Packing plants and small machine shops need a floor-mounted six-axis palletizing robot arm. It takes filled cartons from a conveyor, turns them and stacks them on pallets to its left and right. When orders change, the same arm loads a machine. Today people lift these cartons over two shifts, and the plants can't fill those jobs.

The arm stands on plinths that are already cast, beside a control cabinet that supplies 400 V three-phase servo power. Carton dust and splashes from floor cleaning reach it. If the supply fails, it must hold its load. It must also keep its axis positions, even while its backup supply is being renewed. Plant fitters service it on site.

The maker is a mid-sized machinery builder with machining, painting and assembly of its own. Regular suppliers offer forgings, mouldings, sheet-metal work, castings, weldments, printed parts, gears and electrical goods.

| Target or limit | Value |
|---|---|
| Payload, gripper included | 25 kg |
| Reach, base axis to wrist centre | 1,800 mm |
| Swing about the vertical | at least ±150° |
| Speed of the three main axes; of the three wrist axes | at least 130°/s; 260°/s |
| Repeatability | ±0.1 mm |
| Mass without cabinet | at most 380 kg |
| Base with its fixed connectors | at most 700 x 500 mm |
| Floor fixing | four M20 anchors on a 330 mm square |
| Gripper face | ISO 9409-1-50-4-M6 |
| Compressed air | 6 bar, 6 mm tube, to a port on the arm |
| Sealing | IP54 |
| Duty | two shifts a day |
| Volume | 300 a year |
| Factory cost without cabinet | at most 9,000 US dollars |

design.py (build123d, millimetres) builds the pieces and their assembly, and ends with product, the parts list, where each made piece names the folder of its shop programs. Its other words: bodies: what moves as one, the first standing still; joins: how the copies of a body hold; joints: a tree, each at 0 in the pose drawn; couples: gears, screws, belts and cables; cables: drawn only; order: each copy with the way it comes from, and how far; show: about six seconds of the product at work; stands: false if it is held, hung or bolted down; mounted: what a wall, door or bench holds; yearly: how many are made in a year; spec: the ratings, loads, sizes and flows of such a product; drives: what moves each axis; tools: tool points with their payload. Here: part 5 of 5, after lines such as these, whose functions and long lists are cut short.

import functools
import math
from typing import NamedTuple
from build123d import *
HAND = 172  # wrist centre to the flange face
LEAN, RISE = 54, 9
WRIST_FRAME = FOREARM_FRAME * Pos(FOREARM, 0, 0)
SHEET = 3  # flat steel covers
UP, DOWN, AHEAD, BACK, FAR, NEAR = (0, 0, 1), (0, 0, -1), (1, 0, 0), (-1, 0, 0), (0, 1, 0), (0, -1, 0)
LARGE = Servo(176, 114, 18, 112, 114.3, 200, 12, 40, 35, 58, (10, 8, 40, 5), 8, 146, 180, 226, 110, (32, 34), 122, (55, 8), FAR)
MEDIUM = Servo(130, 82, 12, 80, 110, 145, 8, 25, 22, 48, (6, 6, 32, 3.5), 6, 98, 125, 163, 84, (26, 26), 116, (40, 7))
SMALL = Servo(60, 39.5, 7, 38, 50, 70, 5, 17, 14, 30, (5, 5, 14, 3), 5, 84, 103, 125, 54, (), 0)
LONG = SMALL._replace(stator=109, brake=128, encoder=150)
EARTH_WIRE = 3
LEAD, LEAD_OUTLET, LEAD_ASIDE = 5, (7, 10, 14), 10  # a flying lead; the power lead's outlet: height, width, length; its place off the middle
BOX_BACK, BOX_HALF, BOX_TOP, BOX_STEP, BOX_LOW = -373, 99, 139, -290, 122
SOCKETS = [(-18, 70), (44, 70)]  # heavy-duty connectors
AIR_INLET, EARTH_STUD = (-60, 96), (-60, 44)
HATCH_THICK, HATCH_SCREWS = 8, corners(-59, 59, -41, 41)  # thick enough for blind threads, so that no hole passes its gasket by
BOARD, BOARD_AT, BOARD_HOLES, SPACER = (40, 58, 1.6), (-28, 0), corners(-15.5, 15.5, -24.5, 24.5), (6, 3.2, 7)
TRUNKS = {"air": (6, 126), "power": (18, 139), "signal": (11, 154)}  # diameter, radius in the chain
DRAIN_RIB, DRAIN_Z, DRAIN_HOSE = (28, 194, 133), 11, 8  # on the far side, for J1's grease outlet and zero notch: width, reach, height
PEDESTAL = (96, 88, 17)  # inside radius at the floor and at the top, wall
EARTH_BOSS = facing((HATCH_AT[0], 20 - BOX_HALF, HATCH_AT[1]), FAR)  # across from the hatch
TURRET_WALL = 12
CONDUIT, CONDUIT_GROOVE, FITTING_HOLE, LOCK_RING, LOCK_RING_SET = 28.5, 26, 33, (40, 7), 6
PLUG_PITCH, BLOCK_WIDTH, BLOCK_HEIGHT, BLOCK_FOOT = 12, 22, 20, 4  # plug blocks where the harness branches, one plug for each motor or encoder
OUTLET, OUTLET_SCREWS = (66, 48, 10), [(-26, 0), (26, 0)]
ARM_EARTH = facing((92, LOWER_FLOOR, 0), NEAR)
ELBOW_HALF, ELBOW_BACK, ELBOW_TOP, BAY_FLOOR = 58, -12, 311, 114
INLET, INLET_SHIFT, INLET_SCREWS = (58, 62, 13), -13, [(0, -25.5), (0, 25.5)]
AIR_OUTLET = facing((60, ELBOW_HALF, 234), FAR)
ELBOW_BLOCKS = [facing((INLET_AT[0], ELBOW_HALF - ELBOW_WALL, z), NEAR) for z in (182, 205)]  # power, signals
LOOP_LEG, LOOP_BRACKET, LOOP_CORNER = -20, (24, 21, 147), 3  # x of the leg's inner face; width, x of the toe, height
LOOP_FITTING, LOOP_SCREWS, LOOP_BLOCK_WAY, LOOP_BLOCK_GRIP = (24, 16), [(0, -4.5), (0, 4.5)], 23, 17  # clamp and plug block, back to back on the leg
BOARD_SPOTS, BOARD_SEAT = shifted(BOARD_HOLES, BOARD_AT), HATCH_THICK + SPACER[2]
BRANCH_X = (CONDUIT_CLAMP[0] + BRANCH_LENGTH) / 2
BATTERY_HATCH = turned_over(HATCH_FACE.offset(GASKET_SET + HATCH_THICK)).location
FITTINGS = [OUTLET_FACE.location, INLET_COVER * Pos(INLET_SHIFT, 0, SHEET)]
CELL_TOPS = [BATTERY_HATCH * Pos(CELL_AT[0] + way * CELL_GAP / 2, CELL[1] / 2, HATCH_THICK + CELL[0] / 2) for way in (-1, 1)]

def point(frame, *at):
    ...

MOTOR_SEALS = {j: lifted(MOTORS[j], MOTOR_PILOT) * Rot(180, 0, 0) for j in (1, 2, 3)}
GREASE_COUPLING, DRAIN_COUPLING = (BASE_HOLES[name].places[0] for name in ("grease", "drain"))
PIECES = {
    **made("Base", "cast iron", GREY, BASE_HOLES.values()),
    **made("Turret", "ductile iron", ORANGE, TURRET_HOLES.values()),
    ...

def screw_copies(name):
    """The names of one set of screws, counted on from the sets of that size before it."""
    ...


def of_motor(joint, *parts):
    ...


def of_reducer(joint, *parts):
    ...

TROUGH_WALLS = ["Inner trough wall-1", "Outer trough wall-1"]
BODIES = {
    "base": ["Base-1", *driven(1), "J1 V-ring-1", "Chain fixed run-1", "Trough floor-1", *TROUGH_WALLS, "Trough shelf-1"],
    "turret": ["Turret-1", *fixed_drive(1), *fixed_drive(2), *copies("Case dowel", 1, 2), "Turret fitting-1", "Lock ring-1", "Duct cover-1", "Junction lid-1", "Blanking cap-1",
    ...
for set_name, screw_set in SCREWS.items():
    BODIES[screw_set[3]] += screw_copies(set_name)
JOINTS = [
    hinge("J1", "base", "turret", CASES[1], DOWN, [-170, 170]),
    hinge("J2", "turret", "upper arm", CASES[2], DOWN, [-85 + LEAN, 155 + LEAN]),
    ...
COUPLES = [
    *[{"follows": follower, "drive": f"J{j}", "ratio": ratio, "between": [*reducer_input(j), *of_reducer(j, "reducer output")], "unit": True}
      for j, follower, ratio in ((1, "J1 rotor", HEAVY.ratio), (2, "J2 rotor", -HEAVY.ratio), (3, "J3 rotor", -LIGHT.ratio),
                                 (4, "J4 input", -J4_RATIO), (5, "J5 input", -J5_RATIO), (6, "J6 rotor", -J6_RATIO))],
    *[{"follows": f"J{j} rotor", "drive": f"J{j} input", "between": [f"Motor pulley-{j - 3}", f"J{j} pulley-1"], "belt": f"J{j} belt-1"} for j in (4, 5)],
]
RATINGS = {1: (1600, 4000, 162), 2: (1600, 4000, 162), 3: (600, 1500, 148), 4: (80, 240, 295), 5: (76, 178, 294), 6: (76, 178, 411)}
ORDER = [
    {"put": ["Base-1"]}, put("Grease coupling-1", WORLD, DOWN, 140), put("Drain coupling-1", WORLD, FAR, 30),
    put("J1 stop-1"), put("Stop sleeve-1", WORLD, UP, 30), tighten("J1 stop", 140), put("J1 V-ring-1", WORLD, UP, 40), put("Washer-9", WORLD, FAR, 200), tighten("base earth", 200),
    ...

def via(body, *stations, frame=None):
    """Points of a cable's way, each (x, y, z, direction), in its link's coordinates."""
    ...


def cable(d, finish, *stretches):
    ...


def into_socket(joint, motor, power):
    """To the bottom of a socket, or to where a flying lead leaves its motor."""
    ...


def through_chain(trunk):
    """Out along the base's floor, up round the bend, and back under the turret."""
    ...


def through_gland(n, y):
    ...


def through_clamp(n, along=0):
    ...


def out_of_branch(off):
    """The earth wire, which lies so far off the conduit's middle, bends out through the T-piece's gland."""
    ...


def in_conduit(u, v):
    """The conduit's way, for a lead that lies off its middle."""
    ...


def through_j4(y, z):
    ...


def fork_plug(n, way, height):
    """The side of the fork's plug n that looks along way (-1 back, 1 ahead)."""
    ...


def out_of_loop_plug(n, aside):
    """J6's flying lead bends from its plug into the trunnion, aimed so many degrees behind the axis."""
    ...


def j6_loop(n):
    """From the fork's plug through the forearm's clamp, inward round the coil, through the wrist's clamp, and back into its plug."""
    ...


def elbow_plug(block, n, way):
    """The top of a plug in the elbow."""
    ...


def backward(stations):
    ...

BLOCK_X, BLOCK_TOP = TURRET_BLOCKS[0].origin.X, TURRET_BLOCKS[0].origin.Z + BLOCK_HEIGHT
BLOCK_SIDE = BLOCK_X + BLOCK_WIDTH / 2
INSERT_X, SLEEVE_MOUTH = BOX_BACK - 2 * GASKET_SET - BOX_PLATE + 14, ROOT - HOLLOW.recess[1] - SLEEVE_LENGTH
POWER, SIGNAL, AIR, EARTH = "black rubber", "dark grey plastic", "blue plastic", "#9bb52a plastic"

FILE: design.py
BOARD_TOP = BOARD_SEAT + BOARD[2] + 6
LEADS_TURN, EARTH_OFF = 199, 8  # the leads are turned in the conduit, so that the earth wire lies on the side of the T-piece's gland; its place off the middle
LOOP_PLUG_X = LOOP_LEG + LOOP_BLOCK_WAY
LOOP_TURNS, LOOP_STEPS, LOOP_INWARD, LOOP_EASE = 2, 14, 2.5, 2  # J6's coil: it ends in this turn; its stations; degrees by which it runs inward; its swing out before the clamp
# The conduit's first length runs from the turret's fitting in a free loop of 850 mm over J2 to the arm's T-piece. Through all of J2's range it keeps
# 9 mm from the arm and a radius of three diameters. The second runs on along the arm, and from its clamp in a loop over J3 to the elbow's fitting
LOWER_CONDUIT = [*via("turret", (0, 0, -TURRET_WALL, UP), (0, 0, OUTLET[2], UP), frame=FITTINGS[0]),
                 *via("turret", (93, -184, 373, (0.4, -0.9, 1))),
                 *via("upper arm", (-31, -412, 76, (-0.8, -1, -0.9)), (-99, -433, -3, (-0.8, 0.4, -1)), (-134, -362, -67, (0, 1, -0.4)), (-91, -263, -74, (1, 0.9, 0.3)), (24, -224, -29, (0.9, 0.1, 0.3))), *through_clamp(0)]
UPPER_CONDUIT = [*through_clamp(0, 2 * BRANCH_X), *via("upper arm", (330, -211, 0, (1, 0, 0)), (477, -192, 3, (0.9, 0.3, 0.1))), *through_clamp(1),
                 *via("upper arm", (754, -212, 14, (0.8, -1, 0))),
                 *via("elbow", (1, -293, 49, (0.3, -0.5, 1)), (31, -280, 164, (0.2, 0.8, 1)), (37, -174, 206, (-0.1, 0.9, -0.1))),
                 *via("elbow", (0, 0, INLET[2], DOWN), (0, 0, -SHEET - 2, DOWN), frame=FITTINGS[1])]

# The fuses, the drives, the brake relays and the stop circuit are in the control cabinet; the cables end at the base's two connectors, which differ in size and gender.
#   Motor rail   400 V three-phase from six servo drives: 12 A rated and 28 A peak (J1, J2), 5.4 A and 14 A (J3), 2.2 A and 6.6 A (J4), 1.5 A and 4.5 A (J5, J6).
#                Power connector (6 + 12 phase contacts) -> power trunk (2.5, 1.5 and 0.5 mm2 cores, with earth) -> turret's power block -> J1, J2;
#                on through the conduit -> elbow's power block -> J3, J4; on through the forearm -> fork's block -> J5's flying lead,
#                and -> the loop over J5 -> wrist's block -> J6's flying lead.
#   Brake rail   24 V, 4 A from the cabinet, one relay output for each brake (12 contacts), on two more cores of each power lead. No current: brake on.
#   Encoder rail 5 V, 1 A from the drives' encoder inputs. Signal connector (6 x 6 contacts and screens) -> signal trunk (twisted pairs) -> turret's signal block -> J1, J2;
#                on through the conduit -> elbow's signal block -> J3, J4; on through the forearm -> fork's block -> J5, and -> the loop over J5 -> wrist's block -> J6.
#   Backup rail  3.6 V, under 1 mA from two cells, each behind a diode; 100 ohms limit a short to 35 mA. Battery board -> signal trunk -> encoders.
#   Earth        power connector -> studs on the connector plate and in the base; one core to each motor, which earths the casting that it is bolted to;
#                one core through the conduit, and out by the gland of its T-piece, to the stud in the upper arm. The steel covers are earthed by their screws, on bare seats.
#   Stop         two channels in the cabinet and on the pendant take the torque off all drives and drop the brake relays.
#   Air          6 bar for the gripper, in one unbroken tube from the base's coupling, through chain and conduit, to the elbow's.
# Each trunk is a bundle of thin high-flex cores, none over 5 across, so that they bend at over 10 diameters in the chain; a bundle is drawn as one cable
# The arm works inside a fence with an interlocked door.
CABLES = [
    # base to turret, through the chain: power trunk and signal trunk
    cable(TRUNKS["power"][0], POWER, via("base", (INSERT_X, *SOCKETS[0], AHEAD), (-211, -68, 32, (0.9, 0.1, 0))), through_chain("power"),
          via("turret", (-148, -4, 170, (-0.4, -0.9, 0.5)), (BLOCK_SIDE, -50, BLOCK_TOP - 8, (-1, -0.4, 0)))),
    cable(TRUNKS["signal"][0], SIGNAL, via("base", (INSERT_X, *SOCKETS[1], AHEAD), (-289, 2, 56, (0.9, -1, -0.3)), (-227, -46, 40, (0.7, -0.2, -0.1))), through_chain("signal"),
          via("turret", (-165, 3, 172, (-0.1, -1, 0.8)), (-168, -15, 237, (-0.2, 0.4, 0.7)), (-190, 29, 251, (-0.3, 0.6, -0.3)), (BLOCK_X, 51, BLOCK_TOP, (-0.1, 0, -1)))),
    # earth wires in the base; J1's grease outlet
    cable(EARTH_WIRE, EARTH, via("base", (BOX_BACK + 3, EARTH_STUD[0] + 5, EARTH_STUD[1], (1, 0.5, 0)), (-345, -38, 44, FAR), (INSERT_X, -22, 44, BACK))),
    cable(EARTH_WIRE, EARTH, via("base", (BOX_BACK + 3, EARTH_STUD[0], EARTH_STUD[1] + 5, (1, 0, 0.4)), (-335, -62, 60, (1, -0.2, 0.1)), (*(EARTH_BOSS.origin + Vector(-5, 2.5, 0)), AHEAD))),
    cable(DRAIN_HOSE, "white plastic", via("base", (0, 0, 0, UP), (0, 0, 30, UP), frame=GREASE_COUPLING), via("base", (0, PEDESTAL[0] - 10, DRAIN_Z, FAR), (0, DRAIN_RIB[1], DRAIN_Z, FAR))),
    # backup cells to their board, and the board to the signal connector
    *[cable(2, "red plastic", via("base", (0, 0, 0, (0, 1, 0.6)), (0, 3, 13, (-0.15, 0, 1)), frame=top),
            via("base", (-8, 22, HATCH_THICK + 27, (-1, -0.3, 0)), (BOARD_AT[0] + 10, y, BOARD_TOP, DOWN), frame=BATTERY_HATCH)) for top, y in zip(CELL_TOPS, (12, -12))],
    cable(3, SIGNAL, via("base", (BOARD_AT[0] - 12, 0, BOARD_TOP, UP), frame=BATTERY_HATCH), via("base", (INSERT_X, 54, 62, BACK))),
    # J1 and J2: power with brake, and encoder
    cable(12, POWER, through_gland(0, -9), via("turret", (-172, -14, 364, (0.6, 0.35, 0.75))), into_socket(1, LARGE, True)),
    cable(12, POWER, through_gland(1, 4), via("turret", (-169, 47, 367, (0.5, 0.8, 0.1)), (-102, 125, 344, (0.9, 0.6, -0.2)), (-8, 155, 377, (0.6, 0.1, 0.7)), (52, 160, 468, (0.9, 0, 0.9))), into_socket(2, LARGE, True)),
    cable(8, SIGNAL, through_gland(2, 81), via("turret", (-171, 82, 347, (0.5, 0.8, 0)), (-110, 145, 327, (1, 0.5, 0)), (-18, 142, 401, (0.3, -0.3, 0.7))), into_socket(1, LARGE, False)),
    cable(8, SIGNAL, through_gland(3, 93), via("turret", (-167, 115, 347, (0.9, 1, 0)), (-88, 173, 312, (0.9, 0.4, -0.3)), (166, 232, 346, (1, 0.1, 0.5))), into_socket(2, LARGE, False)),
    # the conduit, and in it the power leads of J3 to J6, their encoder leads, the air and the arm's earth
    cable(CONDUIT, POWER, LOWER_CONDUIT), cable(CONDUIT, POWER, UPPER_CONDUIT),
    cable(12, POWER, via("turret", (BLOCK_X, -32, BLOCK_TOP, (0, -0.4, 1)), (-177, -102, 244, (0.6, -1, -0.1)), (-130, -133, 257, (1, -0.1, 0.7)), (-18, -149, 288, (1, 0.1, 0.3))),
          in_conduit(0, -5.4), elbow_plug(0, 1, DOWN)),
    cable(10, SIGNAL, via("turret", (BLOCK_X, 69, BLOCK_TOP, (0.3, 0, 1)), (-175, 28, 256, (0.3, -1, 0.4)), (-160, -71, 258, (0.2, -0.7, 0)), (-113, -124, 273, (0.7, -0.2, 0.3)), (-12, -135, 288, (0.9, -0.1, 0))),
          in_conduit(0, 6), elbow_plug(1, 1, DOWN)),
    cable(TRUNKS["air"][0], AIR, via("base", (INSERT_X - 8, *AIR_INLET, AHEAD), (-270, -71, 79, (0.8, -0.3, -0.4)), (-204, -76, 41, (1, 0, -0.2))), through_chain("air"),
          via("turret", (-130, -30, 166, (-0.1, -1, 0.3)), (-151, -106, 225, (0, -0.3, 1)), (-122, -143, 287, (0.9, -0.4, 1)), (-1, -139, 300, (1, 0.2, 0.1))),
          in_conduit(-8, 1.5), via("elbow", (53, 11, 221, (0.1, 0.6, 0.4)), (AIR_OUTLET.origin.X, ELBOW_HALF - 14, AIR_OUTLET.origin.Z, FAR))),
    cable(EARTH_WIRE, EARTH, via("turret", (BLOCK_X, -56, BLOCK_TOP, UP), (-186, -104, 228, (0.6, -1, 0.2)), (-112, -147, 269, (1, -0.1, 0.3)), (4, -146, 272, (0.7, 0, 0.1))),
          in_conduit(EARTH_OFF, 0)[:len(LOWER_CONDUIT)], out_of_branch(EARTH_OFF),
          via("upper arm", (141, -145, -5, (-0.4, 1, -0.1)), (112, -128, -12, (-1, 0.3, -0.1)), (*(ARM_EARTH.origin + Vector(0, -2.5, -5)), (-0.5, 0.4, 0.8)))),
    # elbow: J3 and J4
    cable(9, POWER, via("elbow", (27, 41, ELBOW_BLOCKS[0].origin.Z - BLOCK_WIDTH / 2, (-0.1, 0.15, -1)), (1, 82, 107, (-0.1, 0.4, -1))), into_socket(3, MEDIUM, True)),
    cable(6, SIGNAL, elbow_plug(1, 0, UP), via("elbow", (6, 4, 186, (-0.3, -0.1, -0.7)), (27, 58, 139, (0.3, 0.9, -0.1)), (13, 139, 100, (-0.5, 0.6, -1))), into_socket(3, MEDIUM, False)),
    cable(LEAD, POWER, elbow_plug(0, 0, UP), via("elbow", (17, -7, 196, (-0.7, -1, 0.7)), (-18, -30, 218, (-0.9, 0.1, 0.4)), (-36, -5, 233, (0.3, 0.9, 0.3))), into_socket(4, LONG, True)),
    cable(LEAD, SIGNAL, via("elbow", (27, 41, ELBOW_BLOCKS[1].origin.Z + BLOCK_WIDTH / 2, (-0.6, -0.3, 0.7)), (-21, 22, 216, (-1, -0.6, -0.1))), into_socket(4, LONG, False)),
    # through the J4 bore and the tube, which takes up the twist, to the block in the far cheek
    cable(LEAD, POWER, elbow_plug(0, 2, UP), via("elbow", (70, 0, 187, (0.8, -0.6, 0.1))), through_j4(-7, -7), via("forearm", (548, 12, -12, (1, 0.7, -0.1)), (590, 58, -15, (0.6, 0.8, 0))), fork_plug(0, -1, 7)),
    cable(LEAD, POWER, elbow_plug(0, 3, UP), through_j4(7, -7), via("forearm", (548, 24, -6, (1, 0.7, 0)), (588, 66, -6, (0.7, 0.7, 0))), fork_plug(1, -1, 7)),
    cable(LEAD, SIGNAL, elbow_plug(1, 2, UP), via("elbow", (70, 0, 206, (0.8, -0.6, 0))), through_j4(-7, 7), via("forearm", (548, 12, 14, (1, 0.7, 0.1)), (588, 58, 19, (0.6, 0.8, 0))), fork_plug(3, -1, 7)),
    cable(LEAD, SIGNAL, elbow_plug(1, 3, UP), through_j4(7, 7), via("forearm", (548, 26, 5, (1, 0.7, 0)), (586, 68, 3, (0.7, 0.7, 0))), fork_plug(2, -1, 7)),
    # the flying leads of J5, which are plugged in there under the cover
    cable(LEAD, POWER, backward(fork_plug(0, -1, 16)), via("forearm", (604, 71, -10, (-0.9, -0.5, 0))), into_socket(5, SMALL, True)),
    cable(LEAD, SIGNAL, backward(fork_plug(3, -1, 16)), via("forearm", (604, 85, 9, (-0.6, -0.3, -0.2)), (576, 53, 9, (0.3, -1, 0.2))), into_socket(5, SMALL, False)),
    # the high-flex loop over J5, and beyond it the flying leads of J6, which lie still in the wrist
    cable(LEAD, POWER, j6_loop(0)), cable(LEAD, SIGNAL, j6_loop(1)),
    cable(LEAD, POWER, out_of_loop_plug(0, 0), via("wrist", (0, 50, -24, (-0.4, -0.9, 0.1)), (-4, 40, -19, (-0.3, -1, 1)), (-3, 33, -4, (0.4, -0.1, 1))), into_socket(6, SMALL, True)),
    cable(LEAD, SIGNAL, out_of_loop_plug(1, 20), via("wrist", (-14, 63, -12, (-0.3, -1, 0.9))), into_socket(6, SMALL, False)),
]


def pose(swing, lean, pitch, roll=0, tool=-90, twist=0):
    """Joint values for the arm's lean ahead of upright and the pitch of forearm and tool."""
    return {"J1": swing, "J2": lean + LEAN, "J3": pitch - RISE + lean + LEAN, "J4": roll, "J5": tool - pitch, "J6": twist}


product = {
    "name": "Six-axis palletizing robot arm, 25 kg, 1,800 mm",
    "yearly": 300,
    "pieces": PIECES,
    "bodies": BODIES,
    "joins": [*[[f"Hub dowel-{j}", *of_reducer(j, "reducer output"), "press"] for j in (1, 2, 3, 4)],
              *[[f"Hub dowel-{n}", *of_reducer(j, "reducer case"), "press"] for n, j in ((5, 3), (6, 4))],
              *[[f"Wrist dowel-{n}", seat, "press"] for n, seat in enumerate((*of_reducer(5, "reducer case", "reducer output"), "Wrist body-1",
                                                                                *of_reducer(6, "reducer case", "reducer output")), 1)],
              *[[f"Case dowel-{j}", *of_reducer(j, "reducer case"), "press"] for j in (1, 2)],
              *[[*of_reducer(j, "oil seal", "reducer case"), "press"] for j in (1, 2, 3)],
              *[[*of_motor(j, "motor oil seal", "motor stator"), "press"] for j in MOTOR_SEALS],
              # The trough is stitched by TIG in a jig: the shelf to the walls, then the floor from outside
              *[[wall, piece, "weld"] for wall in TROUGH_WALLS for piece in ("Trough shelf-1", "Trough floor-1")],
              ["Wrist bearing outer ring-1", "Wrist body-1", "press"], ["Wrist shaft seal-1", "Wrist body-1", "press"], ["Stop sleeve-1", "J1 stop-1", "press"],
              # The threads that run through the connector plate are sealed, and the V-ring is stretched over its seat
              *[[name, "Connector plate-1", "glue"] for name in (*screw_copies("plate earth"), *screw_copies("connectors"), "Air coupling-1")],
              ["J1 V-ring-1", "Base-1", "press"]],
    "joints": JOINTS,
    "couples": COUPLES,
    "drives": [{"joint": f"J{j}", "by": of_motor(j, "motor stator", "motor rotor"), "rated": rated, "peak": peak, "speed": speed, "brake": True}
               for j, (rated, peak, speed) in RATINGS.items()],
    "tools": [{"on": "Tool flange-1", "at": point(WRIST_FRAME, HAND, 0, 0), "payload_kg": 25}],
    "cables": CABLES,
    "order": ORDER,
    "show": [{"move": pose(-86, 15, -12), "seconds": 1.2}, {"move": pose(-86, 40, -38), "seconds": 0.6}, {"move": pose(-86, 8, -5), "seconds": 0.6},
             {"move": pose(86, 22, -4, twist=180), "seconds": 1.7}, {"move": pose(86, 46, -24, twist=180), "seconds": 0.6}, {"move": pose(86, 15, 0, twist=180), "seconds": 0.6},
             {"move": pose(20, -20, 5, roll=90, tool=-40, twist=60), "seconds": 0.9}, {"move": pose(0, -LEAN, RISE, tool=RISE), "seconds": 0.7}],
    "stands": False,
    "mounted": ["Base-1"],
    "spec": {"grams": 334000, "volts": 400, "ip": 54, "mates": [["Tool flange-1", "PCD 50"]]},
}
